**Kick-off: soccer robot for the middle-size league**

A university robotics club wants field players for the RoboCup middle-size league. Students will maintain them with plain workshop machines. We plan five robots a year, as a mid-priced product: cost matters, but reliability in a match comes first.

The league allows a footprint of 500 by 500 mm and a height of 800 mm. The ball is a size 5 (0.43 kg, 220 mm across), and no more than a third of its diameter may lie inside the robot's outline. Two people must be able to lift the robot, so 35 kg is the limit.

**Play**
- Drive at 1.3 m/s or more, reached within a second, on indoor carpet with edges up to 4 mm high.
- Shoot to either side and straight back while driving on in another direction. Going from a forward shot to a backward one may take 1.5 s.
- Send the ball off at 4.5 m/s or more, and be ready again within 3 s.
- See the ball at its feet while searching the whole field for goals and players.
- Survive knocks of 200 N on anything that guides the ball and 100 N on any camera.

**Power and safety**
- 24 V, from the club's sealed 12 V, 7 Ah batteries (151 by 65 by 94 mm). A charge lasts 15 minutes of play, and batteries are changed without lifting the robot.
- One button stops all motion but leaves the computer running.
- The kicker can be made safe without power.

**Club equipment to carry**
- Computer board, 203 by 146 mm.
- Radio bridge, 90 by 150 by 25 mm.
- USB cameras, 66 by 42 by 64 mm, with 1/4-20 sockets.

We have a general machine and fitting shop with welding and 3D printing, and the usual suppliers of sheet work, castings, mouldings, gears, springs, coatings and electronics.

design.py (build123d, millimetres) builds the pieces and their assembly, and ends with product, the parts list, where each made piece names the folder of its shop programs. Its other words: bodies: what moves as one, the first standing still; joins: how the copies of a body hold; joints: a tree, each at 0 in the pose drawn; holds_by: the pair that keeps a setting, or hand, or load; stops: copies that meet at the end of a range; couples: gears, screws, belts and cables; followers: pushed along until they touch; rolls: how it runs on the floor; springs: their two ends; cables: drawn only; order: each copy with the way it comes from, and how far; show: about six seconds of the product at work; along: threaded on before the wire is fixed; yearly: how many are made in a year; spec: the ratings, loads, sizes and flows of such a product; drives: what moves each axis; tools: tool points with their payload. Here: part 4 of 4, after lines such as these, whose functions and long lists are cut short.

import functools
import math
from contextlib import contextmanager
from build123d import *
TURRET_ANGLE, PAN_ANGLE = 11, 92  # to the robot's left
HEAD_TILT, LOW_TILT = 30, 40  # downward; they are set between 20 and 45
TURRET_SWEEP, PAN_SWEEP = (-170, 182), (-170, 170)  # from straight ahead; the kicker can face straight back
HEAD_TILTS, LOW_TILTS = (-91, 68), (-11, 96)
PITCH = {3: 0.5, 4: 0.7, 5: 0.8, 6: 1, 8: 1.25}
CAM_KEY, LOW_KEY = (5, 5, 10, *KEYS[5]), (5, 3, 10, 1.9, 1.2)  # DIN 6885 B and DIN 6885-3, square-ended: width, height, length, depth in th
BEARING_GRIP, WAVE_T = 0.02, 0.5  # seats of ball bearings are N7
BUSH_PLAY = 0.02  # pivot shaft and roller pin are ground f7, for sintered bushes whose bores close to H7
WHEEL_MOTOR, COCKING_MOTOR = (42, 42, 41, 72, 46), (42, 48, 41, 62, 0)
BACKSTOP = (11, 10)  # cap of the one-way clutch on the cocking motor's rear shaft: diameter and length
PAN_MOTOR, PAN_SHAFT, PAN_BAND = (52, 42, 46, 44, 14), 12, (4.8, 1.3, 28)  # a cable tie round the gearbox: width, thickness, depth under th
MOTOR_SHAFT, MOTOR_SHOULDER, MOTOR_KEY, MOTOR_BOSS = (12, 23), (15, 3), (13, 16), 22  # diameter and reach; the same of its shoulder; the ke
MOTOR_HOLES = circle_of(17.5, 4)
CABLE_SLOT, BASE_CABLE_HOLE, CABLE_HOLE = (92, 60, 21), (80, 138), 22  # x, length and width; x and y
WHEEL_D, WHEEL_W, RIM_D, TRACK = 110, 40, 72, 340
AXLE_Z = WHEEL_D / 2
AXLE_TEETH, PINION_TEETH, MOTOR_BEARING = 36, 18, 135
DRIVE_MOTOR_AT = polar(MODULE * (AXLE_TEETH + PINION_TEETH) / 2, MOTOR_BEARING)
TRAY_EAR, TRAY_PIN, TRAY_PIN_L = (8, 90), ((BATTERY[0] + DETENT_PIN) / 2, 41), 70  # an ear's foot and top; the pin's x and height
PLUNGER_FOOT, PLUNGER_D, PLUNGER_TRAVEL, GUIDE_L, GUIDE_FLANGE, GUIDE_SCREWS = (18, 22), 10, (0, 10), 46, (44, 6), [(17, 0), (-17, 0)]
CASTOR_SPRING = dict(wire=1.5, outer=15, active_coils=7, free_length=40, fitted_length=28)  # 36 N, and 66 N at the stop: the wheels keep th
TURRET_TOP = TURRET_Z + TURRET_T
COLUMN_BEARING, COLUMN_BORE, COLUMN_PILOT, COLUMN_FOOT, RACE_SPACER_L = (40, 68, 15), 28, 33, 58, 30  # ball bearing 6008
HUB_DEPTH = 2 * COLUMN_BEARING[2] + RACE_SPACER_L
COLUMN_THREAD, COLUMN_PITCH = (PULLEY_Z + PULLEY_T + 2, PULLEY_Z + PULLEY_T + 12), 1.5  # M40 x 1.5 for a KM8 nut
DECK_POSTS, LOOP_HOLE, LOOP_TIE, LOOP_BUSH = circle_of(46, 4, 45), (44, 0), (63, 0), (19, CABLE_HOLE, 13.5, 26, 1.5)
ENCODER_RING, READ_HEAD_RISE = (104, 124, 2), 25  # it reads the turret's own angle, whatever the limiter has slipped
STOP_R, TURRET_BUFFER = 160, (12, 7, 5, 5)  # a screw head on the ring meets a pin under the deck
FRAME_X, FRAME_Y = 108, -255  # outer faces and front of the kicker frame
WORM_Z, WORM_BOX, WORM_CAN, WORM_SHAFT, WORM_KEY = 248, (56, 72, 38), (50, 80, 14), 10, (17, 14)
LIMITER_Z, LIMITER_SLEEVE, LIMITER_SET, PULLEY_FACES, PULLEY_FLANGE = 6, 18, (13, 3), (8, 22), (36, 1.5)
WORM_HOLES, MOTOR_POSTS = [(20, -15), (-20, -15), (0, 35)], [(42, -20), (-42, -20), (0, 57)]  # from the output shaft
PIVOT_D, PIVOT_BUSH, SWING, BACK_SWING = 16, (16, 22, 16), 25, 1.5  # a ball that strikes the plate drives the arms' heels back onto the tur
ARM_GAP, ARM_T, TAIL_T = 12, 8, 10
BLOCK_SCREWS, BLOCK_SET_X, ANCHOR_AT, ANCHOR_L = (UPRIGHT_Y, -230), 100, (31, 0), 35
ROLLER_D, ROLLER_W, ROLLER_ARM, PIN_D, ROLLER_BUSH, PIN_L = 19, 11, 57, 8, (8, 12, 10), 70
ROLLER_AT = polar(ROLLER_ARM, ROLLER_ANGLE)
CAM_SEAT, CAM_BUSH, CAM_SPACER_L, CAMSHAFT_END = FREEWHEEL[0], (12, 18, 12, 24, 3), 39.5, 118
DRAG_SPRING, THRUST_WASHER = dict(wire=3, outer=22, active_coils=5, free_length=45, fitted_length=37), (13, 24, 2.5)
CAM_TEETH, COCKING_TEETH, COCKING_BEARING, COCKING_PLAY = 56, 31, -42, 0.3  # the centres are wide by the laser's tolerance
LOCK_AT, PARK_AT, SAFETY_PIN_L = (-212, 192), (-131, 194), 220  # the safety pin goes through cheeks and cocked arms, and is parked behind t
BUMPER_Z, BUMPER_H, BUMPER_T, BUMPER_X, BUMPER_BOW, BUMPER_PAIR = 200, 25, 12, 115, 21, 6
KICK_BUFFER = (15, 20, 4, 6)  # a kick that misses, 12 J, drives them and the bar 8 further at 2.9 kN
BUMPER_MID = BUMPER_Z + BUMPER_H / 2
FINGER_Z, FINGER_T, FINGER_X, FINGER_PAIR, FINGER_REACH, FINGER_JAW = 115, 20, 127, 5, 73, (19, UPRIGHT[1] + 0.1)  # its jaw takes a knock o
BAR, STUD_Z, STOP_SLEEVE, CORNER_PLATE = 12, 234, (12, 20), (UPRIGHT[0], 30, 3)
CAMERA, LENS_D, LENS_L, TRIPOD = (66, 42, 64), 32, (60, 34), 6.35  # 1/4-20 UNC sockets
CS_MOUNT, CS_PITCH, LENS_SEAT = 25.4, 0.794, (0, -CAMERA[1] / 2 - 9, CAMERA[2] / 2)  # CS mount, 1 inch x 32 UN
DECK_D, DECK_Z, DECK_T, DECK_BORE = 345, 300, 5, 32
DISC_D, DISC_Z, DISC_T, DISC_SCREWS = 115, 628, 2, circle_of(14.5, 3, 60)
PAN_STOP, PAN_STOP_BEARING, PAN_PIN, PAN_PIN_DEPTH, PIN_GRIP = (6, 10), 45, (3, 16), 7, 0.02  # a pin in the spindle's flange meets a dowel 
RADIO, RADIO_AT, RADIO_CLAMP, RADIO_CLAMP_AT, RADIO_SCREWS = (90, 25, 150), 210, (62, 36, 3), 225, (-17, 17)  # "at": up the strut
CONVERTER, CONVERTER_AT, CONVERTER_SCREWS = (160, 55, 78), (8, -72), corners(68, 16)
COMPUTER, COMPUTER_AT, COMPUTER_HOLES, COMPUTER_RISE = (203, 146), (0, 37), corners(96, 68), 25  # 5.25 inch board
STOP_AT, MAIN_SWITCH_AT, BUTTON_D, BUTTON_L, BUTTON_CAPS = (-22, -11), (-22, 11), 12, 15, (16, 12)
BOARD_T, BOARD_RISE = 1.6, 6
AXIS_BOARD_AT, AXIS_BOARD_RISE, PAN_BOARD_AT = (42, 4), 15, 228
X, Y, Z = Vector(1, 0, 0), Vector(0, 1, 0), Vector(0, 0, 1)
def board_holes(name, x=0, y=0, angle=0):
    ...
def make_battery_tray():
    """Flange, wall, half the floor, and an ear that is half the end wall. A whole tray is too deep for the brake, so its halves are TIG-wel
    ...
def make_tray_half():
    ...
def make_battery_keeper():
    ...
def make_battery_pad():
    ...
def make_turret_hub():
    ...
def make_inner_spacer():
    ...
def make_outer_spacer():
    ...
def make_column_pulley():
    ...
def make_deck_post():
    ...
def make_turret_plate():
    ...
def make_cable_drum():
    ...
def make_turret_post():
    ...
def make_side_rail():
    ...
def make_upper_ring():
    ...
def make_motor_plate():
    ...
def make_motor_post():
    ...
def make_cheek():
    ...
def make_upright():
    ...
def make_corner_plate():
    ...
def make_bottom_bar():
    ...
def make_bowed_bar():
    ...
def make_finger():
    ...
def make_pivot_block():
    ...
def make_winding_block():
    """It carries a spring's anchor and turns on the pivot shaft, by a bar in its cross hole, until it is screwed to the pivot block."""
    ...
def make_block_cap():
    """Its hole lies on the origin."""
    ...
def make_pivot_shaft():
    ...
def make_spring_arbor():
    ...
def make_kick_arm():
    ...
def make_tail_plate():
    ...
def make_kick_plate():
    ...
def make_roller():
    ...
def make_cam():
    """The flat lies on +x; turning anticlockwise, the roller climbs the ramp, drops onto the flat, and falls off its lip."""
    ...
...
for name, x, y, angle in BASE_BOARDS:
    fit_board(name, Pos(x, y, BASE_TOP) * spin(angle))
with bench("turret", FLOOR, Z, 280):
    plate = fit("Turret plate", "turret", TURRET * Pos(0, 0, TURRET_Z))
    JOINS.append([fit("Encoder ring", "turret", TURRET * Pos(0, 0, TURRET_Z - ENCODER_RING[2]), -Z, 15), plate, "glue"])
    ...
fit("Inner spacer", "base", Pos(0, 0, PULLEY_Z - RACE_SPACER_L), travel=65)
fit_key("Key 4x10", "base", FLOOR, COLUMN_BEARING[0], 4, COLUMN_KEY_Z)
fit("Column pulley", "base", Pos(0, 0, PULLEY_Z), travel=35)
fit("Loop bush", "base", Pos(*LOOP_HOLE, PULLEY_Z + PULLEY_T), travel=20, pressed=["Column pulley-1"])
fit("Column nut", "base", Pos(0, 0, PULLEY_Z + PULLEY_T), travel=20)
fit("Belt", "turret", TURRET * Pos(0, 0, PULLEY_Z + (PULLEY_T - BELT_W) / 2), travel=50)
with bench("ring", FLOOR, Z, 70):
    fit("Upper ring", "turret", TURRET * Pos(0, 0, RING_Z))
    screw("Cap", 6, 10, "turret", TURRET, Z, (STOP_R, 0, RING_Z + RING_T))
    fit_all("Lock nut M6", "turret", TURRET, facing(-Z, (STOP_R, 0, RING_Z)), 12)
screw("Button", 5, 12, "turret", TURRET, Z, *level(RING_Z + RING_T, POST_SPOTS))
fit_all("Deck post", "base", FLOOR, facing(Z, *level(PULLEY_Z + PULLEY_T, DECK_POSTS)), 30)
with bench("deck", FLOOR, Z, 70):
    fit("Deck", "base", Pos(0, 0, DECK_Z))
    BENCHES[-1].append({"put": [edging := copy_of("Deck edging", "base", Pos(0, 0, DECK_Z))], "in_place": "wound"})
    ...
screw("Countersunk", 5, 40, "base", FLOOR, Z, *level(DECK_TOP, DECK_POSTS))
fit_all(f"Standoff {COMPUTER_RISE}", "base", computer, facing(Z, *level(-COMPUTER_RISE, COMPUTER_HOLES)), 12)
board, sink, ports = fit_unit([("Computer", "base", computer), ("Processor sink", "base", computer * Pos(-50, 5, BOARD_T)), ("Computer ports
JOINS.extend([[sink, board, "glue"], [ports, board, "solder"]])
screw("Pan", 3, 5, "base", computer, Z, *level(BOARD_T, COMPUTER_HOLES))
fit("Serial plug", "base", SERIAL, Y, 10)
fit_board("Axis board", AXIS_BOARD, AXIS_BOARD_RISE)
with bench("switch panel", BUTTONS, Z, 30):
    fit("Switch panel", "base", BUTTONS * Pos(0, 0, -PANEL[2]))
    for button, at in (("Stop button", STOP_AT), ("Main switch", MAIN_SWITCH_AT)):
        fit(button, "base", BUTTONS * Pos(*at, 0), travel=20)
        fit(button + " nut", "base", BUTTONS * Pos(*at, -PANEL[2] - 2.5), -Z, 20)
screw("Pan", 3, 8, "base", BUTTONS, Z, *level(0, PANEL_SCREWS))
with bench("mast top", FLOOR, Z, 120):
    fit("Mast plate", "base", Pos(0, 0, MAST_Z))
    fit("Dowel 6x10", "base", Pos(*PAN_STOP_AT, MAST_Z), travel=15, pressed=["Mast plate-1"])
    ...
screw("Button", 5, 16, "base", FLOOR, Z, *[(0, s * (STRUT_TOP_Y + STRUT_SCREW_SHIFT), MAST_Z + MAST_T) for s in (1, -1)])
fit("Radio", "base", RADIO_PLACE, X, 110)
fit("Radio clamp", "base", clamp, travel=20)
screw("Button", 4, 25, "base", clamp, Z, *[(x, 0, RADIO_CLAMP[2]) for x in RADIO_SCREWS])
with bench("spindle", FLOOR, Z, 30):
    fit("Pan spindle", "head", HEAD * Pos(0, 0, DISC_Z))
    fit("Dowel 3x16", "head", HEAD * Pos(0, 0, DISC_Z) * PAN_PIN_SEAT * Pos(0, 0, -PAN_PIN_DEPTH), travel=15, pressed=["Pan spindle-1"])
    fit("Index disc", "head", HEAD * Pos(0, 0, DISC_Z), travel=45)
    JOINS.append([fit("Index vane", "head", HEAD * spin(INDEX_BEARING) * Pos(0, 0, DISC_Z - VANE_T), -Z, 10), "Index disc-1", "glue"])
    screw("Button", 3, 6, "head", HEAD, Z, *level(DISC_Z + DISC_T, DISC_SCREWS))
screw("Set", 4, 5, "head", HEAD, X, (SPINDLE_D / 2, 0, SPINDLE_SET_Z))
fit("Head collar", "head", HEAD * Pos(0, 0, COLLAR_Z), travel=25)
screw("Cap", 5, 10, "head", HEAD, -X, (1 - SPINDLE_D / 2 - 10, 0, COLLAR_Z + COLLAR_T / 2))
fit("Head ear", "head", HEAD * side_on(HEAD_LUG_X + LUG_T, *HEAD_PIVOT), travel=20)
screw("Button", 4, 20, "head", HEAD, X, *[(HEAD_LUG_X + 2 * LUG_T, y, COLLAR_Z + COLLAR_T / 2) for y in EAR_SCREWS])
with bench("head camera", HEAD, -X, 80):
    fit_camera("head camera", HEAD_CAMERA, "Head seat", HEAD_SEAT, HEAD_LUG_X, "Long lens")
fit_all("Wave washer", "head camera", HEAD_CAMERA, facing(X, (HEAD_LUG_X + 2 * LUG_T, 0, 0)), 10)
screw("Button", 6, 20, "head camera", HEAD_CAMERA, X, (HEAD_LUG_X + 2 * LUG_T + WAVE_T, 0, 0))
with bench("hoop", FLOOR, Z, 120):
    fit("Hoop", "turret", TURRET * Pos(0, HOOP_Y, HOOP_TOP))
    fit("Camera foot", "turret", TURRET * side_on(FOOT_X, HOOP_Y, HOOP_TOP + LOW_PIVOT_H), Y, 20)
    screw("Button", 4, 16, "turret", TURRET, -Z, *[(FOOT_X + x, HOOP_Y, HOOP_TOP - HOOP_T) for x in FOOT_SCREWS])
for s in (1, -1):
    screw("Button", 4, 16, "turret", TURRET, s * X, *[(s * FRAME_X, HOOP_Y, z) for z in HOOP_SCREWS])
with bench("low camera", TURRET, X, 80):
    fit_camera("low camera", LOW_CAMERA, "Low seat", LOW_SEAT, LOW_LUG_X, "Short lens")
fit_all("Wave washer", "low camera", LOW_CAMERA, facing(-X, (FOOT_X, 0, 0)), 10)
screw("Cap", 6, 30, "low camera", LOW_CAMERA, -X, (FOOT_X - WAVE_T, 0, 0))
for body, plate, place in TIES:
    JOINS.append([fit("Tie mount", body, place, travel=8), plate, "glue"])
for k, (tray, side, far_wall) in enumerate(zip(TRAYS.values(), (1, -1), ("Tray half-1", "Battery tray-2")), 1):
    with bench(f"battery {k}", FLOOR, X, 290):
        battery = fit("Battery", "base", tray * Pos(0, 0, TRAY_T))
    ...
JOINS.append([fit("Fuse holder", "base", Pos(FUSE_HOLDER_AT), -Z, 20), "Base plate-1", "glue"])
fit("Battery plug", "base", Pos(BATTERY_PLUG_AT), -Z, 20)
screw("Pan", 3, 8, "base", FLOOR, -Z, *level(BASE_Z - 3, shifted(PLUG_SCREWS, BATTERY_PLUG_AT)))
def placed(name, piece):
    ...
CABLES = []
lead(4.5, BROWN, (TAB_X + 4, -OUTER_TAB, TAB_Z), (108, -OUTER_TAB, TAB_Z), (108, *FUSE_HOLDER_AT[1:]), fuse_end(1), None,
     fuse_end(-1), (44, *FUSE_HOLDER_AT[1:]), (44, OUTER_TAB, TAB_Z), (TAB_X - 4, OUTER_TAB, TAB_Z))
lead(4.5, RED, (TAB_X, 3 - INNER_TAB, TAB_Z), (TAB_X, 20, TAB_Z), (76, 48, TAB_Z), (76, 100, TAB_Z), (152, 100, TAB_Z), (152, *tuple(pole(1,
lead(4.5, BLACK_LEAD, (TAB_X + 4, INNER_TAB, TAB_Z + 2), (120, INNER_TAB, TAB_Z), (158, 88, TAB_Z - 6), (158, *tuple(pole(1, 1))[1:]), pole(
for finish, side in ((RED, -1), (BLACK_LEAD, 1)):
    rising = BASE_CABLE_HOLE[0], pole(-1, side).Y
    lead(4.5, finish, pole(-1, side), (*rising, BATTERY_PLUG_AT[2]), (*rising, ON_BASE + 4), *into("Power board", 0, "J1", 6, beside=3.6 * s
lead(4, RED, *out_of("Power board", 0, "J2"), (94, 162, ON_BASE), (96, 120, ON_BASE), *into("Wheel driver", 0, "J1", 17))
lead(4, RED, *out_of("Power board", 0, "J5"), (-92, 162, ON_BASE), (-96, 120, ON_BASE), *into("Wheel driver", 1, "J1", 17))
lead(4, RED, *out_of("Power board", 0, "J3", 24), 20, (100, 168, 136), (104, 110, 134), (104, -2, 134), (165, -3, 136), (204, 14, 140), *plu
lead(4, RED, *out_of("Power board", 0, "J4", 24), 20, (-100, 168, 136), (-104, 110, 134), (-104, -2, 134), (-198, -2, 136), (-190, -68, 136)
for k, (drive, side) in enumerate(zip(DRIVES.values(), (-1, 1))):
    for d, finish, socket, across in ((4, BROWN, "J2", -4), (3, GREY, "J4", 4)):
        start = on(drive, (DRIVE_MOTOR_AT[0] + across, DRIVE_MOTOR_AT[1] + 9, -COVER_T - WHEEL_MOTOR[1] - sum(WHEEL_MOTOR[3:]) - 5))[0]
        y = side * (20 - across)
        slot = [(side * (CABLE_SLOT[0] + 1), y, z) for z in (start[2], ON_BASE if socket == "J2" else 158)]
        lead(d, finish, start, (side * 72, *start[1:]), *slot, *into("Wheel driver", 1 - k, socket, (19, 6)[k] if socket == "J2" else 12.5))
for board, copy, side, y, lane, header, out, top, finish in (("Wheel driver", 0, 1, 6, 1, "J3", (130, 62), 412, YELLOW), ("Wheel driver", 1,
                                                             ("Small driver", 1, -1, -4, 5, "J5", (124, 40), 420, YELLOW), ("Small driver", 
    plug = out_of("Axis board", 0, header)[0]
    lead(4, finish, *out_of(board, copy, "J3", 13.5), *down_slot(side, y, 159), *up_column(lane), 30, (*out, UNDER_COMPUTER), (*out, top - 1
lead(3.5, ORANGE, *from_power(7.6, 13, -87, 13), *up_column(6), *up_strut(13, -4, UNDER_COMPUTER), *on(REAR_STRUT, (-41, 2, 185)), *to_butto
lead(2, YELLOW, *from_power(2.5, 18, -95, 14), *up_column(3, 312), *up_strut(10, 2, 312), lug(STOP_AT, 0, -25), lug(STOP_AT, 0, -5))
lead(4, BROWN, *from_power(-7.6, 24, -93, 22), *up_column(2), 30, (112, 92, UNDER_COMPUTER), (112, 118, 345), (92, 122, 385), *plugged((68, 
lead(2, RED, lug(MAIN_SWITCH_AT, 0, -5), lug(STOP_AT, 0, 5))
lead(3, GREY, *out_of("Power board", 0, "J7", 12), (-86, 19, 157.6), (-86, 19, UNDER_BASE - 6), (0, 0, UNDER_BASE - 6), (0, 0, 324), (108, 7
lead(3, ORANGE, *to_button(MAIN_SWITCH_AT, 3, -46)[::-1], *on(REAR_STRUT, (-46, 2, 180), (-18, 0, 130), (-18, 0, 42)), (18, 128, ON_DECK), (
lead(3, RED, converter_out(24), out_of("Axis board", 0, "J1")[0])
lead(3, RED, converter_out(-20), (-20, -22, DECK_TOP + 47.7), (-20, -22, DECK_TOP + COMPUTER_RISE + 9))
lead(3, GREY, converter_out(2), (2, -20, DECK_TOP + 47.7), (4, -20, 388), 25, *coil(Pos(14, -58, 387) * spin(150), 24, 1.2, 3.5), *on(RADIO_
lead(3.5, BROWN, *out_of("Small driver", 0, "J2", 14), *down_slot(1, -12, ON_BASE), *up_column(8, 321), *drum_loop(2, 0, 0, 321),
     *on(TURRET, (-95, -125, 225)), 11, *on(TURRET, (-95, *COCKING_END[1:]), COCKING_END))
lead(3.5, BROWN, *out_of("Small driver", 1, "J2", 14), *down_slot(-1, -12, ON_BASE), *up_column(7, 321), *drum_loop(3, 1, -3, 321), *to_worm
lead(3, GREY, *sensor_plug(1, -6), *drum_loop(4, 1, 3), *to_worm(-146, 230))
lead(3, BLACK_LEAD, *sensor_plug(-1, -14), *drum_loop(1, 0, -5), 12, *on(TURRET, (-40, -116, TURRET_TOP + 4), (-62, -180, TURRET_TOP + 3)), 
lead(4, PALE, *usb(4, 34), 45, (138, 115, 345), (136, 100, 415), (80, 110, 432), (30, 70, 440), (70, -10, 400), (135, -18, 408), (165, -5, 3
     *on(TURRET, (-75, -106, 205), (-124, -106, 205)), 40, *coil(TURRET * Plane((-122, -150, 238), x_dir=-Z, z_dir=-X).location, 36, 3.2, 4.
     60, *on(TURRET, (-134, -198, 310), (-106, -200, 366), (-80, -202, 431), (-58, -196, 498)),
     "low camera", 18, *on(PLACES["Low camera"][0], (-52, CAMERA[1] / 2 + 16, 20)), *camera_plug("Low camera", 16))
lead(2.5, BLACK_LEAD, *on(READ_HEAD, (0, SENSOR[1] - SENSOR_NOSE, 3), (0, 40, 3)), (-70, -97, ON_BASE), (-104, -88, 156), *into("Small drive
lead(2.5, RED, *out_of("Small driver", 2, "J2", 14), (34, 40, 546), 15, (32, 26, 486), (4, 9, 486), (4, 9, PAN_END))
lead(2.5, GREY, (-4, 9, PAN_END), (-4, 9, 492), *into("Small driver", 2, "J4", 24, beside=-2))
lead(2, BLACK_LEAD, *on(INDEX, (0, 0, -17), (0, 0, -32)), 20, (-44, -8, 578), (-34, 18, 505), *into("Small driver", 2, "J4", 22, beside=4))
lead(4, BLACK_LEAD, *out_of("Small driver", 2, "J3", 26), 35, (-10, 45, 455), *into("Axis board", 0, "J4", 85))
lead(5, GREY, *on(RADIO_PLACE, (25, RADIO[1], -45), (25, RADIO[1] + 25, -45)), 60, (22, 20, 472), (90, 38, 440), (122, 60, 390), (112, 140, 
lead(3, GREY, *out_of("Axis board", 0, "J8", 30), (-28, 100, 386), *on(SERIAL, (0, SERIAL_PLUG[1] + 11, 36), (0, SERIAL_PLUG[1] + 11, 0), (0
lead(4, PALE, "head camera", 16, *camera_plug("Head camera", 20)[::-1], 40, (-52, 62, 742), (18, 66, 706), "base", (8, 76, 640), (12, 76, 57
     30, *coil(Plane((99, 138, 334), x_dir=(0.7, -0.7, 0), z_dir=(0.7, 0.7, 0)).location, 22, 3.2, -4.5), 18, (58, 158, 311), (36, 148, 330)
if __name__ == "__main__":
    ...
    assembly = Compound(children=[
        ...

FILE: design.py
        *placed("Turret plate", make_turret_plate()),  # Turret plate
        *placed("Encoder ring", make_ring(*ENCODER_RING)),  # Encoder ring
        *placed("Stop sleeve", make_ring(6.4, *STOP_SLEEVE)),  # Stop sleeve
        *placed("Dowel 4x12", make_ring(0, 4, 12, 0.4)),  # Dowel 4x12
        *placed("Turret hub", make_turret_hub()),  # Turret hub
        *placed("Bearing 6008 outer", make_bearing_ring(*COLUMN_BEARING, inner=False)),  # Bearing 6008 outer
        *placed("Bearing 6008 inner", make_bearing_ring(*COLUMN_BEARING, inner=True)),  # Bearing 6008 inner
        *placed("Outer spacer", make_outer_spacer()),  # Outer spacer
        *placed("Inner spacer", make_inner_spacer()),  # Inner spacer
        *placed("Cocked switch", make_proximity_switch()),  # Cocked switch
        *placed("Cable drum", make_cable_drum()),  # Cable drum
        *placed("Motor bracket", make_motor_bracket()),  # Motor bracket
        *placed("Cocking motor", make_gearmotor(*COCKING_MOTOR, backstop=BACKSTOP)),  # Cocking motor
        *placed("Cocking motor shaft", make_motor_shaft()),  # Cocking motor shaft
        *placed("Cocking pinion", make_cocking_pinion()),  # Cocking pinion
        *placed("Cheek", make_cheek()),  # Cheek
        *placed("Bearing cap", make_bearing_cap()),  # Bearing cap
        *placed("Cam bush", make_flanged_bush(*CAM_BUSH)),  # Cam bush
        *placed("Camshaft", make_camshaft()),  # Camshaft
        *placed("Cam key", make_square_key(*CAM_KEY[:3])),  # Cam key
        *placed("Cam", make_cam()),  # Cam
        *placed("Cam spacer", make_cam_spacer()),  # Cam spacer
        *placed("Low key", make_square_key(*LOW_KEY[:3])),  # Low key
        *placed("Cam gear", make_cam_gear()),  # Cam gear
        *placed("Freewheel", make_freewheel(inner=False)),  # Freewheel
        *placed("Freewheel inner", make_freewheel(inner=True)),  # Freewheel inner
        *placed("Drag spring", make_drag_spring()),  # Drag spring
        *placed("Washer M12", make_ring(*THRUST_WASHER, 0)),  # Washer M12
        *placed("Turret post", make_turret_post()),  # Turret post
        *placed("Side rail", make_side_rail()),  # Side rail
        *placed("Upright", make_upright()),  # Upright
        *placed("Corner plate", make_corner_plate()),  # Corner plate
        *placed("Finger", make_finger()),  # Finger
        *placed("Washer M4", make_ring(4.3, 9, 0.8, 0)),  # Washer M4
        *placed("Bottom bar", make_bottom_bar()),  # Bottom bar
        *placed("Roller", make_roller()),  # Roller
        *placed("Roller bush", make_ring(*ROLLER_BUSH)),  # Roller bush
        *placed("Roller pin", make_ring(0, PIN_D - BUSH_PLAY, PIN_L, 0.8)),  # Roller pin
        *placed("Kick arm", make_kick_arm()),  # Kick arm
        *placed("Tail plate", make_tail_plate()),  # Tail plate
        *placed("Pivot bush", make_ring(*PIVOT_BUSH)),  # Pivot bush
        *placed("Tail sleeve", make_ring(5.3, 10, ARM_GAP)),  # Tail sleeve
        *placed("Lock nut M5", make_nylon_insert_nut(5, 8, 4.7, 6.2)),  # Lock nut M5
        *placed("Kick plate", make_kick_plate()),  # Kick plate
        *placed("Pivot shaft", make_pivot_shaft()),  # Pivot shaft
        *placed("Spring arbor", make_spring_arbor()),  # Spring arbor
        *placed("Left spring", make_left_spring()),  # Left spring
        *placed("Winding block", make_winding_block()),  # Winding block
        *placed("Pivot block", make_pivot_block()),  # Pivot block
        *placed("Block cap", make_block_cap()),  # Block cap
        *placed("Anchor pin", make_ring(0, PIN_D, ANCHOR_L, 0.8)),  # Anchor pin
        *placed("Right spring", make_right_spring()),  # Right spring
        *placed("Bowed bar", make_bowed_bar()),  # Bowed bar
        *placed("Kick buffer", make_buffer(*KICK_BUFFER)),  # Kick buffer
        *placed("Safety pin", make_detent_pin(SAFETY_PIN_L)),  # Safety pin
        *placed("Motor post", make_motor_post()),  # Motor post
        *placed("Motor plate", make_motor_plate()),  # Motor plate
        *placed("Turret motor", make_worm_motor()),  # Turret motor
        *placed("Turret motor shaft", make_worm_shaft()),  # Turret motor shaft
        *placed("Key 3x14", make_key(3, WORM_KEY[1])),  # Key 3x14
        *placed("Torque limiter", make_torque_limiter()),  # Torque limiter
        *placed("Motor pulley", make_motor_pulley()),  # Motor pulley
        *placed("Column pulley", make_column_pulley()),  # Column pulley
        *placed("Loop bush", make_flanged_bush(*LOOP_BUSH)),  # Loop bush
        *placed("Column nut", make_lock_nut()),  # Column nut
        *placed("Belt", make_belt()),  # Belt
        *placed("Upper ring", make_upper_ring()),  # Upper ring
        *placed("Lock nut M6", make_nylon_insert_nut(6, 10, 5.2, 7)),  # Lock nut M6
        *placed("Deck post", make_deck_post()),  # Deck post
        *placed("Deck", make_deck()),  # Deck
        *placed("Deck edging", make_deck_edging()),  # Deck edging
        *placed("Column grommet", make_grommet(DECK_BORE, DECK_BORE, DECK_T)),  # Column grommet
        *placed("Loop grommet", make_grommet(CABLE_HOLE, CABLE_HOLE, DECK_T)),  # Loop grommet
        *placed("Turret buffer", make_buffer(*TURRET_BUFFER)),  # Turret buffer
        *placed("Converter", make_converter()),  # Converter
        *placed("Converter transformer", make_transformer()),  # Converter transformer
        *placed("Strut", make_strut()),  # Strut
        *placed("Standoff 25", make_standoff(25)),  # Standoff 25
        *placed("Computer", make_computer()),  # Computer
        *placed("Processor sink", make_processor_sink()),  # Processor sink
        *placed("Computer ports", make_computer_ports()),  # Computer ports
        *placed("Serial plug", make_serial_plug()),  # Serial plug
        *placed("Standoff 15", make_standoff(15)),  # Standoff 15
        *placed("Axis board", make_axis_board()),  # Axis board
        *placed("Switch panel", make_switch_panel()),  # Switch panel
        *placed("Stop button", make_push_button(BUTTON_CAPS[0])),  # Stop button
        *placed("Stop button nut", make_nut(BUTTON_D, 15, 2.5)),  # Stop button nut
        *placed("Main switch", make_push_button(BUTTON_CAPS[1])),  # Main switch
        *placed("Main switch nut", make_nut(BUTTON_D, 15, 2.5)),  # Main switch nut
        *placed("Mast plate", make_mast_plate()),  # Mast plate
        *placed("Pan motor", make_gearmotor(*PAN_MOTOR, PAN_SHAFT)),  # Pan motor
        *placed("Pan motor shaft", make_pan_shaft()),  # Pan motor shaft
        *placed("Cable tie", make_cable_tie()),  # Cable tie
        *placed("Dowel 6x10", make_ring(0, *PAN_STOP, 0.6)),  # Dowel 6x10
        *placed("Dowel 3x16", make_ring(0, *PAN_PIN)),  # Dowel 3x16
        *placed("Index sensor", make_index_sensor()),  # Index sensor
        *placed("Radio", make_radio()),  # Radio
        *placed("Radio clamp", make_radio_clamp()),  # Radio clamp
        *placed("Pan spindle", make_pan_spindle()),  # Pan spindle
        *placed("Index disc", make_index_disc()),  # Index disc
        *placed("Index vane", make_index_vane()),  # Index vane
        *placed("Head collar", make_head_collar()),  # Head collar
        *placed("Head ear", make_head_ear()),  # Head ear
        *placed("Tilt lug", make_tilt_lug()),  # Tilt lug
        *placed("Head seat", make_head_seat()),  # Head seat
        *placed("Head camera", make_camera()),  # Head camera
        *placed("Long lens", make_lens(LENS_L[0])),  # Long lens
        *placed("Camera screw", make_screw("Cap", TRIPOD, 19)),  # Camera screw
        *placed("Wave washer", make_ring(6.4, 12, WAVE_T, 0)),  # Wave washer
        *placed("Hoop", make_hoop()),  # Hoop
        *placed("Camera foot", make_camera_foot()),  # Camera foot
        *placed("Low seat", make_low_seat()),  # Low seat
        *placed("Low camera", make_camera()),  # Low camera
        *placed("Short lens", make_lens(LENS_L[1])),  # Short lens
        *placed("Tie mount", make_tie_mount()),  # Tie mount
        *placed("Battery tray", make_battery_tray()),  # Battery tray
        *placed("Tray half", make_tray_half()),  # Tray half
        *placed("Battery", make_battery()),  # Battery
        *placed("Battery pad", make_battery_pad()),  # Battery pad
        *placed("Battery keeper", make_battery_keeper()),  # Battery keeper
        *placed("Battery pin", make_detent_pin(TRAY_PIN_L)),  # Battery pin
        *placed("Terminal boot", make_terminal_boot()),  # Terminal boot
        *placed("Fuse holder", make_fuse_holder()),  # Fuse holder
        *placed("Battery plug", make_battery_plug()),  # Battery plug
        *placed("Inline plug", make_inline_plug()),  # Inline plug
        *placed("Button screw M3x6", make_screw("Button", 3, 6)),  # Button screw M3x6
        *placed("Button screw M4x10", make_screw("Button", 4, 10)),  # Button screw M4x10
        *placed("Button screw M4x12", make_screw("Button", 4, 12)),  # Button screw M4x12
        *placed("Button screw M4x16", make_screw("Button", 4, 16)),  # Button screw M4x16
        *placed("Button screw M4x20", make_screw("Button", 4, 20)),  # Button screw M4x20
        *placed("Button screw M4x25", make_screw("Button", 4, 25)),  # Button screw M4x25
        *placed("Button screw M4x30", make_screw("Button", 4, 30)),  # Button screw M4x30
        *placed("Button screw M4x8", make_screw("Button", 4, 8)),  # Button screw M4x8
        *placed("Button screw M5x12", make_screw("Button", 5, 12)),  # Button screw M5x12
        *placed("Button screw M5x16", make_screw("Button", 5, 16)),  # Button screw M5x16
        *placed("Button screw M5x25", make_screw("Button", 5, 25)),  # Button screw M5x25
        *placed("Button screw M5x30", make_screw("Button", 5, 30)),  # Button screw M5x30
        *placed("Button screw M5x35", make_screw("Button", 5, 35)),  # Button screw M5x35
        *placed("Button screw M5x40", make_screw("Button", 5, 40)),  # Button screw M5x40
        *placed("Button screw M5x45", make_screw("Button", 5, 45)),  # Button screw M5x45
        *placed("Button screw M5x50", make_screw("Button", 5, 50)),  # Button screw M5x50
        *placed("Button screw M5x55", make_screw("Button", 5, 55)),  # Button screw M5x55
        *placed("Button screw M6x12", make_screw("Button", 6, 12)),  # Button screw M6x12

        *placed("Button screw M6x20", make_screw("Button", 6, 20)),  # Button screw M6x20
        *placed("Button screw M6x30", make_screw("Button", 6, 30)),  # Button screw M6x30
        *placed("Cap screw M4x20", make_screw("Cap", 4, 20)),  # Cap screw M4x20
        *placed("Cap screw M5x10", make_screw("Cap", 5, 10)),  # Cap screw M5x10
        *placed("Cap screw M5x14", make_screw("Cap", 5, 14)),  # Cap screw M5x14
        *placed("Cap screw M5x16", make_screw("Cap", 5, 16)),  # Cap screw M5x16
        *placed("Cap screw M6x10", make_screw("Cap", 6, 10)),  # Cap screw M6x10
        *placed("Cap screw M6x30", make_screw("Cap", 6, 30)),  # Cap screw M6x30
        *placed("Countersunk screw M3x16", make_screw("Countersunk", 3, 16)),  # Countersunk screw M3x16
        *placed("Countersunk screw M4x10", make_screw("Countersunk", 4, 10)),  # Countersunk screw M4x10
        *placed("Countersunk screw M4x12", make_screw("Countersunk", 4, 12)),  # Countersunk screw M4x12
        *placed("Countersunk screw M4x16", make_screw("Countersunk", 4, 16)),  # Countersunk screw M4x16
        *placed("Countersunk screw M4x20", make_screw("Countersunk", 4, 20)),  # Countersunk screw M4x20
        *placed("Countersunk screw M5x16", make_screw("Countersunk", 5, 16)),  # Countersunk screw M5x16
        *placed("Countersunk screw M5x40", make_screw("Countersunk", 5, 40)),  # Countersunk screw M5x40
        *placed("Countersunk screw M6x16", make_screw("Countersunk", 6, 16)),  # Countersunk screw M6x16
        *placed("Countersunk screw M6x20", make_screw("Countersunk", 6, 20)),  # Countersunk screw M6x20
        *placed("Pan screw M3x10", make_screw("Pan", 3, 10)),  # Pan screw M3x10
        *placed("Pan screw M3x12", make_screw("Pan", 3, 12)),  # Pan screw M3x12
        *placed("Pan screw M3x5", make_screw("Pan", 3, 5)),  # Pan screw M3x5
        *placed("Pan screw M3x8", make_screw("Pan", 3, 8)),  # Pan screw M3x8
        *placed("Set screw M4x5", make_screw("Set", 4, 5)),  # Set screw M4x5
        *placed("Set screw M4x8", make_screw("Set", 4, 8)),  # Set screw M4x8
        *placed("Set screw M5x8", make_screw("Set", 5, 8)),  # Set screw M5x8
    ])


def made(material, finish, *names):
    return {name: {"folder": name.lower().replace(" ", "_"), "material": material, "finish": finish} for name in names}


def thread(d, start, end, male=False, pitch=None):
    return {"male": male, "d": d, "pitch": pitch or PITCH[d], "from": list(start), "to": list(end)}


def sockets(d, depth, spots, z=0):
    return [thread(d, (*spot, z), (*spot, z - depth)) for spot in spots]


def bought(name, material, finish, grams, *threads, **more):
    return {"bought": name, "material": material, "finish": finish, "grams": grams, **({"threads": list(threads)} if threads else {}), **more}


def gearmotor(piece, name, grams, finish="grey zinc steel", threads=sockets(4, 9, MOTOR_HOLES), end=sockets(4, 10, [(0, 0)], MOTOR_SHAFT[1])):
    return {piece: bought(name, "steel and zinc", finish, grams, *threads), piece + " shaft": bought(name, "steel C45", "steel", 25, *end)}


def camera(piece, lens, focal, grams):
    name = "USB colour camera 5 V 2 W, CS mount"
    mount = thread(CS_MOUNT, LENS_SEAT, Vector(LENS_SEAT) + 6 * Y, pitch=CS_PITCH)
    return {piece: bought(name, "ABS", "#d6d2c8 plastic", 170, thread(TRIPOD, (0, 0, 0), (0, 0, 8), pitch=1.27), mount),
            lens: bought(f"{focal} lens, CS mount", "aluminium and glass", "black paint", grams, thread(CS_MOUNT, (0, 0, 0), (0, 0, -4), male=True, pitch=CS_PITCH))}


def push_button(piece, name, finish):
    return {piece: bought(name, "PA6 and brass", finish, 8, thread(BUTTON_D, (0, 0, -9), (0, 0, 0), male=True, pitch=0.75)),
            piece + " nut": bought(name, "zinc steel", "zinc steel", 1, thread(BUTTON_D, (0, 0, 0), (0, 0, 2.5), pitch=0.75))}


def hinge(name, on, moves, place, way=Z, **more):
    return {"name": name, "type": "hinge", "on": on, "moves": moves, "at": point(place), "axis": along(place, way), **more}


def spring_ends(name, hand):
    start, _, end = spring_path(hand)
    return {"copy": name + "-1", "from": ["turret", point(PLACES[name][0], *end)], "to": ["kicker", point(PLACES[name][0], *start)]}


BLACK, BRIGHT, DARK_STEEL = "black anodised", "aluminium", "blackened steel"
CASTOR, COMPUTER_NAME = "hooded ball castor 52, M8 x 15, 40 kg", "single-board computer 5.25 inch, 900 MHz, 5 V 20 W, with flash disk"
FREEWHEEL_NAME = "sprag freewheel CSK15P, 15 x 35 x 11, 17 N m, keyed bore"
LIMITER_NAME = "friction torque limiter with disc spring, set to 2.5 N m, keyed bore 10, with timing pulley HTD 5M, 20 teeth, 9 mm belt"
CONVERTER_NAME, BRONZE = "DC-DC converter 24 V to 5 V and 12 V, 100 W", ("sintered bronze", "bronze, brass-coloured")

product = {
    "name": "Middle-size soccer robot with turning kicker and two cameras",
    "yearly": 5,
    "pieces": {
        **made("aluminium 6061-T6", BLACK, "Base plate", "Gear housing", "Gear cover", "Wheel hub", "Turret plate", "Upper ring", "Cheek", "Upright", "Bottom bar",
               "Pivot block", "Winding block", "Block cap", "Kick plate", "Bearing cap", "Motor bracket", "Deck", "Radio clamp", "Index disc", "Head collar", "Head ear", "Head seat", "Low seat", "Tilt lug", "Camera foot"),
        **made("aluminium 7075-T6", BLACK, "Kick arm", "Tail plate", "Bowed bar", "Column"),
        **made("aluminium 6061-T6", BRIGHT, "Turret hub", "Inner spacer", "Outer spacer", "Column pulley", "Deck post", "Turret post", "Side rail", "Motor plate", "Motor post", "Cam spacer",
               "Corner plate", "Strut", "Mast plate", "Pan spindle"),
        **made("aluminium 5052-H32", BRIGHT, "Hoop", "Switch panel", "Index vane"),
        **made("aluminium 5052-H32", BLACK, "Battery tray", "Tray half"),
        **made("steel C45", DARK_STEEL, "Axle", "Axle gear", "Drive pinion", "Axle spacer", "Pivot shaft", "Castor post", "Castor plunger"),
        **made("steel C45", "steel", "Cam gear", "Cocking pinion"),
        **made("alloy steel 42CrMo4", "steel", "Cam", "Roller"),
        **made("alloy steel 42CrMo4", DARK_STEEL, "Camshaft"),  # quenched and tempered bar: after a ball strikes the plate, the lever falls back on the cam
        **made("brass C360", "brass", "Wheel washer"),
        **made("acetal (POM)", "black plastic", "Finger", "Castor guide", "Spring arbor", "Battery keeper"),
        **made("PVC", "black plastic", "Cable drum"),
        **made("foam", "black foam", "Battery pad"),
        **made("spring steel", "steel", "Left spring", "Right spring", "Castor spring", "Drag spring"),
        **made("FR4", "green", "Power board", "Axis board"),
        **made("FR4", "#a8903c plastic", "Wheel driver", "Small driver"),
        **gearmotor("Wheel motor", "planetary gear motor 42 mm, 24 V, 90 W, 12:1, 540 rpm, 1.1 N m, keyed 12 mm shaft, 500-line encoder, spring-applied brake 0.1 N m, 24 V, 5 W", 1000),
        **gearmotor("Cocking motor", "planetary gear motor 42 mm, 24 V, 45 W, 100:1, 60 rpm, 5 N m, keyed 12 mm shaft, one-way needle clutch 0.3 N m on a 4 mm rear shaft", 710, "blackened steel"),
        **gearmotor("Pan motor", "spur gear motor 52 mm, 24 V, 6 W, 100:1, 60 rpm, 0.5 N m, 12 mm shaft in ball bearings, encoder", 420, "#8f8a72 paint", end=[]),
        **gearmotor("Turret motor", "worm gear motor 24 V, 30 W, 40:1, 120 rpm, 1.3 N m, keyed 10 mm shaft, encoder", 720, threads=sockets(5, 10, WORM_HOLES), end=[]),
        **camera("Head camera", "Long lens", "varifocal", 75),
        **camera("Low camera", "Short lens", "wide-angle", 45),
        "Bearing 6001 outer": {"bought": "BEARING 6001"},
        "Bearing 6001 inner": {"bought": "BEARING 6001"},
        "Bearing 6008 outer": bought("ball bearing 6008-2RS, 40 x 68 x 15", "bearing steel", "ground steel", 125),
        "Bearing 6008 inner": bought("ball bearing 6008-2RS, 40 x 68 x 15", "bearing steel", "ground steel", 65),
        "Freewheel": bought(FREEWHEEL_NAME, "bearing steel", "ground steel", 42),
        "Freewheel inner": bought(FREEWHEEL_NAME, "bearing steel", "ground steel", 18),
        "Column nut": bought("shaft lock nut KM8, M40 x 1.5", "steel", "steel", 85, thread(40, (0, 0, 0), (0, 0, 9), pitch=COLUMN_PITCH)),
        "Torque limiter": bought(LIMITER_NAME, "steel", "steel", 85, thread(4, (0, WORM_SHAFT / 2, LIMITER_SET[1]), (0, *LIMITER_SET))),
        "Motor pulley": bought(LIMITER_NAME, "aluminium", BRIGHT, 18),
        "Belt": bought("endless timing belt HTD 500-5M-9, 100 teeth", "rubber", "black rubber", 16, flexible=True),
        "Tyre": bought("solid rubber tyre 110 x 40, bore 72", "rubber", "black rubber", 240),
        "Castor stem": bought(CASTOR, "zinc steel", "zinc steel", 18, thread(8, (0, 0, 0), (0, 0, 15), male=True)),
        "Castor hood": bought(CASTOR, "zinc", "chrome", 70),
        "Castor ball": bought(CASTOR, "rubber", "black rubber", 60),
        "Battery": bought("sealed lead-acid battery 12 V 7 Ah, 151 x 65 x 94", "ABS and lead", "dark grey plastic", 2400),
        "Terminal boot": bought("crimp receptacle 6.3 for 4 mm2, in an insulating boot", "PVC and brass", "black plastic", 2),
        "Battery pin": bought("detent pin 8 x 70 with ring, stainless", "stainless steel 304", "stainless steel", 36),
        "Safety pin": bought("detent pin 8 x 220 with ring, stainless", "stainless steel 304", "stainless steel", 95),
        "Encoder ring": bought("self-adhesive magnetic encoder ring 124 x 104 x 2, distance-coded index marks", "ferrite", "black plastic", 35),
        "Read head": bought("magnetic encoder read head 5 V, A, B and index, 1 mm gap", "PBT", "black plastic", 10),
        "Cocked switch": bought("inductive proximity switch, flat, front-sensing, NPN, 10 to 30 V, 4 mm", "PBT", "black plastic", 10),
        "Index sensor": bought("reflective photo sensor 5 V", "PBT", "black plastic", 12),
        "Radio": bought("wireless network bridge 802.11b, 5 V 4 W, brass M4 inserts", "ABS", "black plastic", 230, *[thread(4, (x, 0, RADIO_CLAMP_AT - RADIO_AT), (x, 9, RADIO_CLAMP_AT - RADIO_AT)) for x in RADIO_SCREWS]),
        "Converter": bought(CONVERTER_NAME, "zinc steel", "zinc steel", 520, *sockets(4, -7, CONVERTER_SCREWS)),
        "Converter transformer": bought(CONVERTER_NAME, "ferrite and copper", "#b5a020 plastic", 130),
        "Computer": bought(COMPUTER_NAME, "FR4", "#1f5a34 plastic", 230, *sockets(3, 6.5, board_holes("Axis board", *AXIS_BOARD_AT), BOARD_T)),
        "Processor sink": bought(COMPUTER_NAME, "aluminium", BLACK, 110),
        "Computer ports": bought(COMPUTER_NAME, "zinc steel", "zinc steel", 60),
        **push_button("Stop button", "latching mushroom stop switch for a 12 mm hole, NC, 24 V 1 A", "red plastic"),
        **push_button("Main switch", "latching push switch for a 12 mm hole, 24 V 3 A", "black plastic"),
        "Tie mount": bought("self-adhesive cable tie mount 19 x 19", "PA6", "white plastic", 1),
        "Cable tie": bought("cable tie 4.8 x 200, nylon, 220 N", "PA6", "white plastic", 1, flexible=True),
        "Deck edging": bought("rubber edge trim for 5 mm plate, 1090 long", "rubber", "dark grey rubber", 38),
        "Serial plug": bought("D-sub plug, 9-way, with hood and jack screws", "ABS", "grey plastic", 15),
        "Turret buffer": bought("steel stop pin 12 x 7 with urethane sleeve, stud M5", "steel", "black rubber", 4, thread(5, (0, 0, 0), (0, 0, -5), male=True)),
        "Kick buffer": bought("polyurethane rubber stop buffer 15 x 20, 90 Shore A, stud M4", "rubber", "black rubber", 7, thread(4, (0, 0, 0), (0, 0, -6), male=True)),
        "Base grommet": bought("rubber grommet for a 22 hole in 6 mm plate", "rubber", "black rubber", 2),
        "Loop grommet": bought("rubber grommet for a 22 hole in 5 mm plate", "rubber", "black rubber", 2),
        "Column grommet": bought("rubber grommet for a 32 hole in 5 mm plate", "rubber", "black rubber", 3),
        "Slot grommet": bought("oval rubber grommet for a 60 x 21 slot in 6 mm plate", "rubber", "black rubber", 4),
        "Loop bush": bought("flanged nylon bush 19 x 22 x 13.5, flange 26 x 1.5", "PA6", "white plastic", 2),
        "Cam bush": bought("flanged sintered bush 12 x 18 x 12, flange 24 x 3", *BRONZE, 15),
        "Pivot bush": bought("sintered bush 16 x 22 x 16", *BRONZE, 19),
        "Roller bush": bought("sintered bush 8 x 12 x 10", *BRONZE, 4),
        "Roller pin": bought(f"hardened and ground precision shaft {PIN_D} f7 x {PIN_L}, ends chamfered", "steel", "ground steel", 27),
        "Anchor pin": {"bought": f"ISO2338 {PIN_D}x{ANCHOR_L}"},
        **{f"Dowel {size}": {"bought": f"ISO2338 {size}"} for size in ("3x16", "4x12", "4x16", "6x10")},
        **{f"Key {w}x{long}": bought(f"parallel key DIN6885 A {w} x {w} x {long}, steel C45", "steel C45", "bright steel", round(w * w * long * 0.0072, 1)) for w, long in ((3, 14), (4, 10), (4, 16), (4, 20))},
        "Cam key": bought("square-ended parallel key DIN6885 B 5 x 5 x 10, steel C45", "steel C45", "bright steel", 2),
        "Low key": bought("parallel key DIN6885-3 B 5 x 3 x 10, steel C45", "steel C45", "bright steel", 1.2),
        **{f"Standoff {long}": bought(f"male-female hexagon standoff M3 x {long} + 6, 5.5 across flats, brass", "brass", "brass", round(0.2 * long + 0.2, 1),
                                      thread(3, (0, 0, -0.75), (0, 0, -6), male=True), *sockets(3, min(long - 1.5, 6), [(0, 0)], long)) for long in (BOARD_RISE, AXIS_BOARD_RISE, COMPUTER_RISE)},
        "Stop sleeve": bought("aluminium spacer, plain, M6 x 20, 12 across", "aluminium", BRIGHT, 4),
        "Tail sleeve": bought("aluminium spacer, plain, M5 x 12, 10 across", "aluminium", BRIGHT, 2),
        "Camera screw": bought("socket cap screw 1/4-20 UNC x 3/4", "steel", DARK_STEEL, 6, thread(TRIPOD, (0, 0, 0), (0, 0, -19), male=True, pitch=1.27)),
        "Inline plug": bought("wire-to-wire plug and socket, 2-way, keyed, 15 A", "PA6", "white plastic", 5),
        "Battery plug": bought("keyed two-pole battery plug and socket with mounting foot, 45 A", "PC", "red plastic", 20),
        "Fuse holder": bought("in-line blade fuse holder with adhesive pad and 40 A fuse", "PA6", "black plastic", 16),
        "Wave washer": {"bought": "DIN137 M6"},
        "Washer M4": {"bought": "ISO7089 M4"},
        "Washer M6": {"bought": "ISO7089 M6"},
        "Washer M12": {"bought": "ISO7089 M12"},
        "End washer": bought("penny washer M4, 16 x 1.5", "zinc steel", "zinc steel", 2),
        "Lock nut M5": {"bought": "ISO7040 M5"},
        "Lock nut M6": {"bought": "ISO7040 M6"},
        **{piece: {"bought": standard} for piece, standard in SCREWS.items()},
    },
    "bodies": BODIES,
    "joins": JOINS,
    "joints": [
        *[hinge(side + " wheel", "base", side + " wheel", Pos(s * TRACK / 2, 0, AXLE_Z), X) for side, s in (("left", 1), ("right", -1))],
        *[hinge(side + " motor", "base", side + " motor", drive * Pos(*DRIVE_MOTOR_AT), s * Z) for (side, drive), s in zip(DRIVES.items(), (1, -1))],
        {"name": "castor spring", "type": "slide", "on": "base", "moves": "plunger", "at": point(REAR_CASTOR), "axis": [0, 0, 1], "range": list(PLUNGER_TRAVEL), "holds_by": "load"},
        hinge("front swivel", "base", "front castor", FRONT_CASTOR),
        hinge("rear swivel", "plunger", "rear castor", REAR_CASTOR),
        *[hinge(end + " ball", end + " castor", end + " ball", ball) for end, ball in zip(("front", "rear"), PLACES["Castor ball"])],
        hinge("turret", "base", "turret", Pos(0, 0, TURRET_TOP + HUB_DEPTH / 2), range=[a - TURRET_ANGLE for a in TURRET_SWEEP]),
        hinge("turret motor", "turret", "turret motor", WORM),
        hinge("slip", "turret motor", "motor pulley", WORM, holds_by=["Torque limiter-1", "Motor pulley-1"]),
        hinge("cam", "turret", "cam gear", CAMSHAFT),
        hinge("overrun", "cam gear", "cam", CAMSHAFT, holds_by=["Freewheel-1", "Freewheel inner-1"]),
        hinge("cocking motor", "turret", "cocking motor", COCKING),
        hinge("kick", "turret", "kicker", LEVER, range=[-SWING, BACK_SWING]),
        hinge("roller", "kicker", "roller", LEVER * Pos(*ROLLER_AT)),
        hinge("low tilt", "turret", "low camera", LOW_CAMERA, X, range=[a - LOW_TILT for a in LOW_TILTS], holds_by=["Camera foot-1", "Tilt lug-2"]),
        hinge("pan", "base", "head", Pos(0, 0, DISC_Z), range=[a - PAN_ANGLE for a in PAN_SWEEP]),
        hinge("head tilt", "head", "head camera", HEAD_CAMERA, X, range=[a - HEAD_TILT for a in HEAD_TILTS], holds_by=["Head ear-1", "Tilt lug-1"]),
    ],
    "stops": [
        {"joint": "kick", "at": -SWING, "between": ["Kick arm-1", "Kick buffer-1"]},
        {"joint": "kick", "at": BACK_SWING, "between": ["Kick arm-1", "Turret plate-1"]},
        *[{"joint": "pan", "at": a - PAN_ANGLE, "between": ["Dowel 3x16-1", "Dowel 6x10-1"]} for a in PAN_SWEEP],
        *[{"joint": "turret", "at": a - TURRET_ANGLE, "between": ["Cap screw M6x10-1", "Turret buffer-1"]} for a in TURRET_SWEEP],
        {"joint": "castor spring", "at": PLUNGER_TRAVEL[0], "between": ["Washer M6-1", "Castor guide-1"]},
        {"joint": "castor spring", "at": PLUNGER_TRAVEL[1], "between": ["Castor plunger-1", "Castor guide-1"]},
    ],
    "couples": [
        *[{"follows": side + " motor", "drive": side + " wheel", "ratio": -AXLE_TEETH / PINION_TEETH, "between": [f"Drive pinion-{k}", f"Axle gear-{k}"]} for k, side in enumerate(DRIVES, 1)],
        {"follows": "turret motor", "drive": "turret", "between": ["Motor pulley-1", "Column pulley-1"], "belt": "Belt-1"},
        {"follows": "cocking motor", "drive": "cam", "ratio": -CAM_TEETH / COCKING_TEETH, "between": ["Cocking pinion-1", "Cam gear-1"]},
    ],
    # The kick has one strength, 5.4 m/s at the ball, and the lever is cocked again in 2 s
    "followers": [{"joint": "kick", "between": ["Roller-1", "Cam-1"], "toward": -1}],
    "springs": [
        spring_ends("Left spring", 1),
        spring_ends("Right spring", -1),
        {"copy": "Castor spring-1", "from": ["base", point(PLACES["Castor spring"][0], 0, 0, CASTOR_SPRING["fitted_length"])], "to": ["plunger", point(PLACES["Castor spring"][0])]},
    ],
    "rolls": {"along": [0, -1, 0], "wheels": [["left wheel", "Tyre-1"], ["right wheel", "Tyre-2"], ["front ball", "Castor ball-1"], ["rear ball", "Castor ball-2"]]},
    "drives": [
        *[{"joint": side + " wheel", "by": [f"Wheel motor-{k}", f"Wheel motor shaft-{k}"], "rated": 2.1, "peak": 5, "speed": 1620, "brake": True} for k, side in enumerate(DRIVES, 1)],
        {"joint": "turret", "by": ["Turret motor-1", "Turret motor shaft-1"], "rated": 4.8, "peak": 8, "speed": 180, "brake": False},
        {"joint": "cam", "by": ["Cocking motor-1", "Cocking motor shaft-1"], "rated": 8.5, "peak": 10.5, "speed": 200, "brake": False},
        {"joint": "pan", "by": ["Pan motor-1", "Pan motor shaft-1"], "rated": 0.5, "peak": 1.2, "speed": 360, "brake": False},
    ],
    "tools": [{"on": "Kick plate-1", "at": point(TURRET, 0, FRAME_Y, 110), "payload_kg": 0.43}],
    # Supply: two 12 V, 7 Ah batteries in series feed J1 of the power board by 4 mm2 leads, with a 40 A fuse in the link between them.
    #   Their 45 A plug is screwed under the rim of the base: pulled, it isolates them and takes the charger.
    #   Drive rail, 24 V, 14 A rated and 30 A peak, through two 40 A relays in series. Behind them: a 15 A fuse for each wheel (11 A) and a 15 A fuse for the three small drivers (8 A).
    #   Logic rail, 24 V, 2.4 A with the wheel brakes held off, 5 A fuse, through the main switch to the converter.
    #   Converter: 5 V, 8 A for computer, axis board, radio, encoders and USB cameras; 12 V, 0.2 A for the cocked switch.
    # Stop: both relay coils hang on the main switch through the stop button's NC contact. Either one cuts all five motors; the button leaves the computer running.
    #   It also clears two latches on the axis board (J10, to power board J7), which hold the relays and all drivers off until a new start is given.
    #   A start closes K1, which charges the rail through 47 ohm, and then K2. A rail that is live before K1, or at once after it, shows a welded contact, and the start is refused.
    #   The relay coils' line also runs to the drivers, by one way of each control lead. It holds the wheel brakes off, and a relay on each small driver open.
    #   When it drops, the brakes come on and the cocking, turret and pan motors are shorted. The drive rail can't do this: a rolling wheel motor keeps it live.
    #   The one-way clutch on the cocking motor's rear shaft keeps the cam from turning back. The worm holds the turret up to the limiter's torque. The cam's flat holds the cocked springs; the safety pin locks the arms,
    #   and without power each spring is let down by a bar in its winding block.
    # Wheel motors, 4.5 A, limited to 11 A: a wheel driver each (J2), 2 x 1.5 mm2, fed from power board J2 and J5; encoders and brakes on the drivers' J4.
    #   Each motor points across the robot, so its driver lies over the other wheel.
    # Cocking motor, 2.8 A, and turret motor, 2 A: the small drivers on the base (J2, limited to 3.5 A), 2 x 1 mm2 up the column and through the drum, fed from J3 and J4.
    #   Worm motor's encoder and cocked switch: through the drum to axis board J7. Read head of the turret's ring: J4 of the turret's driver.
    #   The cocking motor stops when the cocked switch is on and its current falls, as the roller drops onto the flat.
    # Pan motor, 0.4 A, limited to 1 A by the jumper: the small driver on the rear strut, fed from power board J6; its encoder and the index sensor on that driver's J4.
    # Each driver has a ten-way control lead to the axis board (J2 to J6), which has a serial lead to the computer. Cameras: USB. Radio: network lead and 5 V.
    "cables": CABLES,
    "order": BENCHES[0],
    "show": [
        {"move": {"pan": -170}, "seconds": 1},
        {"move": {"pan": -PAN_ANGLE, "roll": 400}, "seconds": 1.3},
        {"move": {"turret": -70, "pan": -150}, "seconds": 0.9},
        {"move": {"cam": 10}, "seconds": 0.1, "steady": True},
        {"move": {"overrun": 40}, "seconds": 0.2},
        {"move": {"cam": 360, "overrun": 0, "turret": 100, "pan": 20}, "seconds": 2},
        {"move": {"turret": 0, "pan": 0, "roll": 0}, "seconds": 1.3},
    ],
    "spec": {"grams": 26300, "volts": 24,
             "work": [{"drive": "cocking motor", "by": "motor", "out": "kick", "travel": SWING, "rated": 5000}],
             # A kick that misses, and knocks on a finger and on each camera
             "loads": [{"on": "Bowed bar-1", "newtons": 2900, "way": along(TURRET, -Y), "at": point(TURRET, 0, FRAME_Y - BUMPER_BOW, BUMPER_MID)},
                       {"on": "Finger-1", "newtons": 200, "way": along(TURRET, X), "at": point(TURRET, FINGER_X, FRAME_Y - FINGER_REACH + 5, FINGER_Z + FINGER_T / 2)},
                       *[{"on": name + "-1", "newtons": 100, "way": along(PLACES[name][0], Y), "at": point(PLACES[name][0], *LENS_SEAT)} for name in ("Low camera", "Head camera")]]},
}
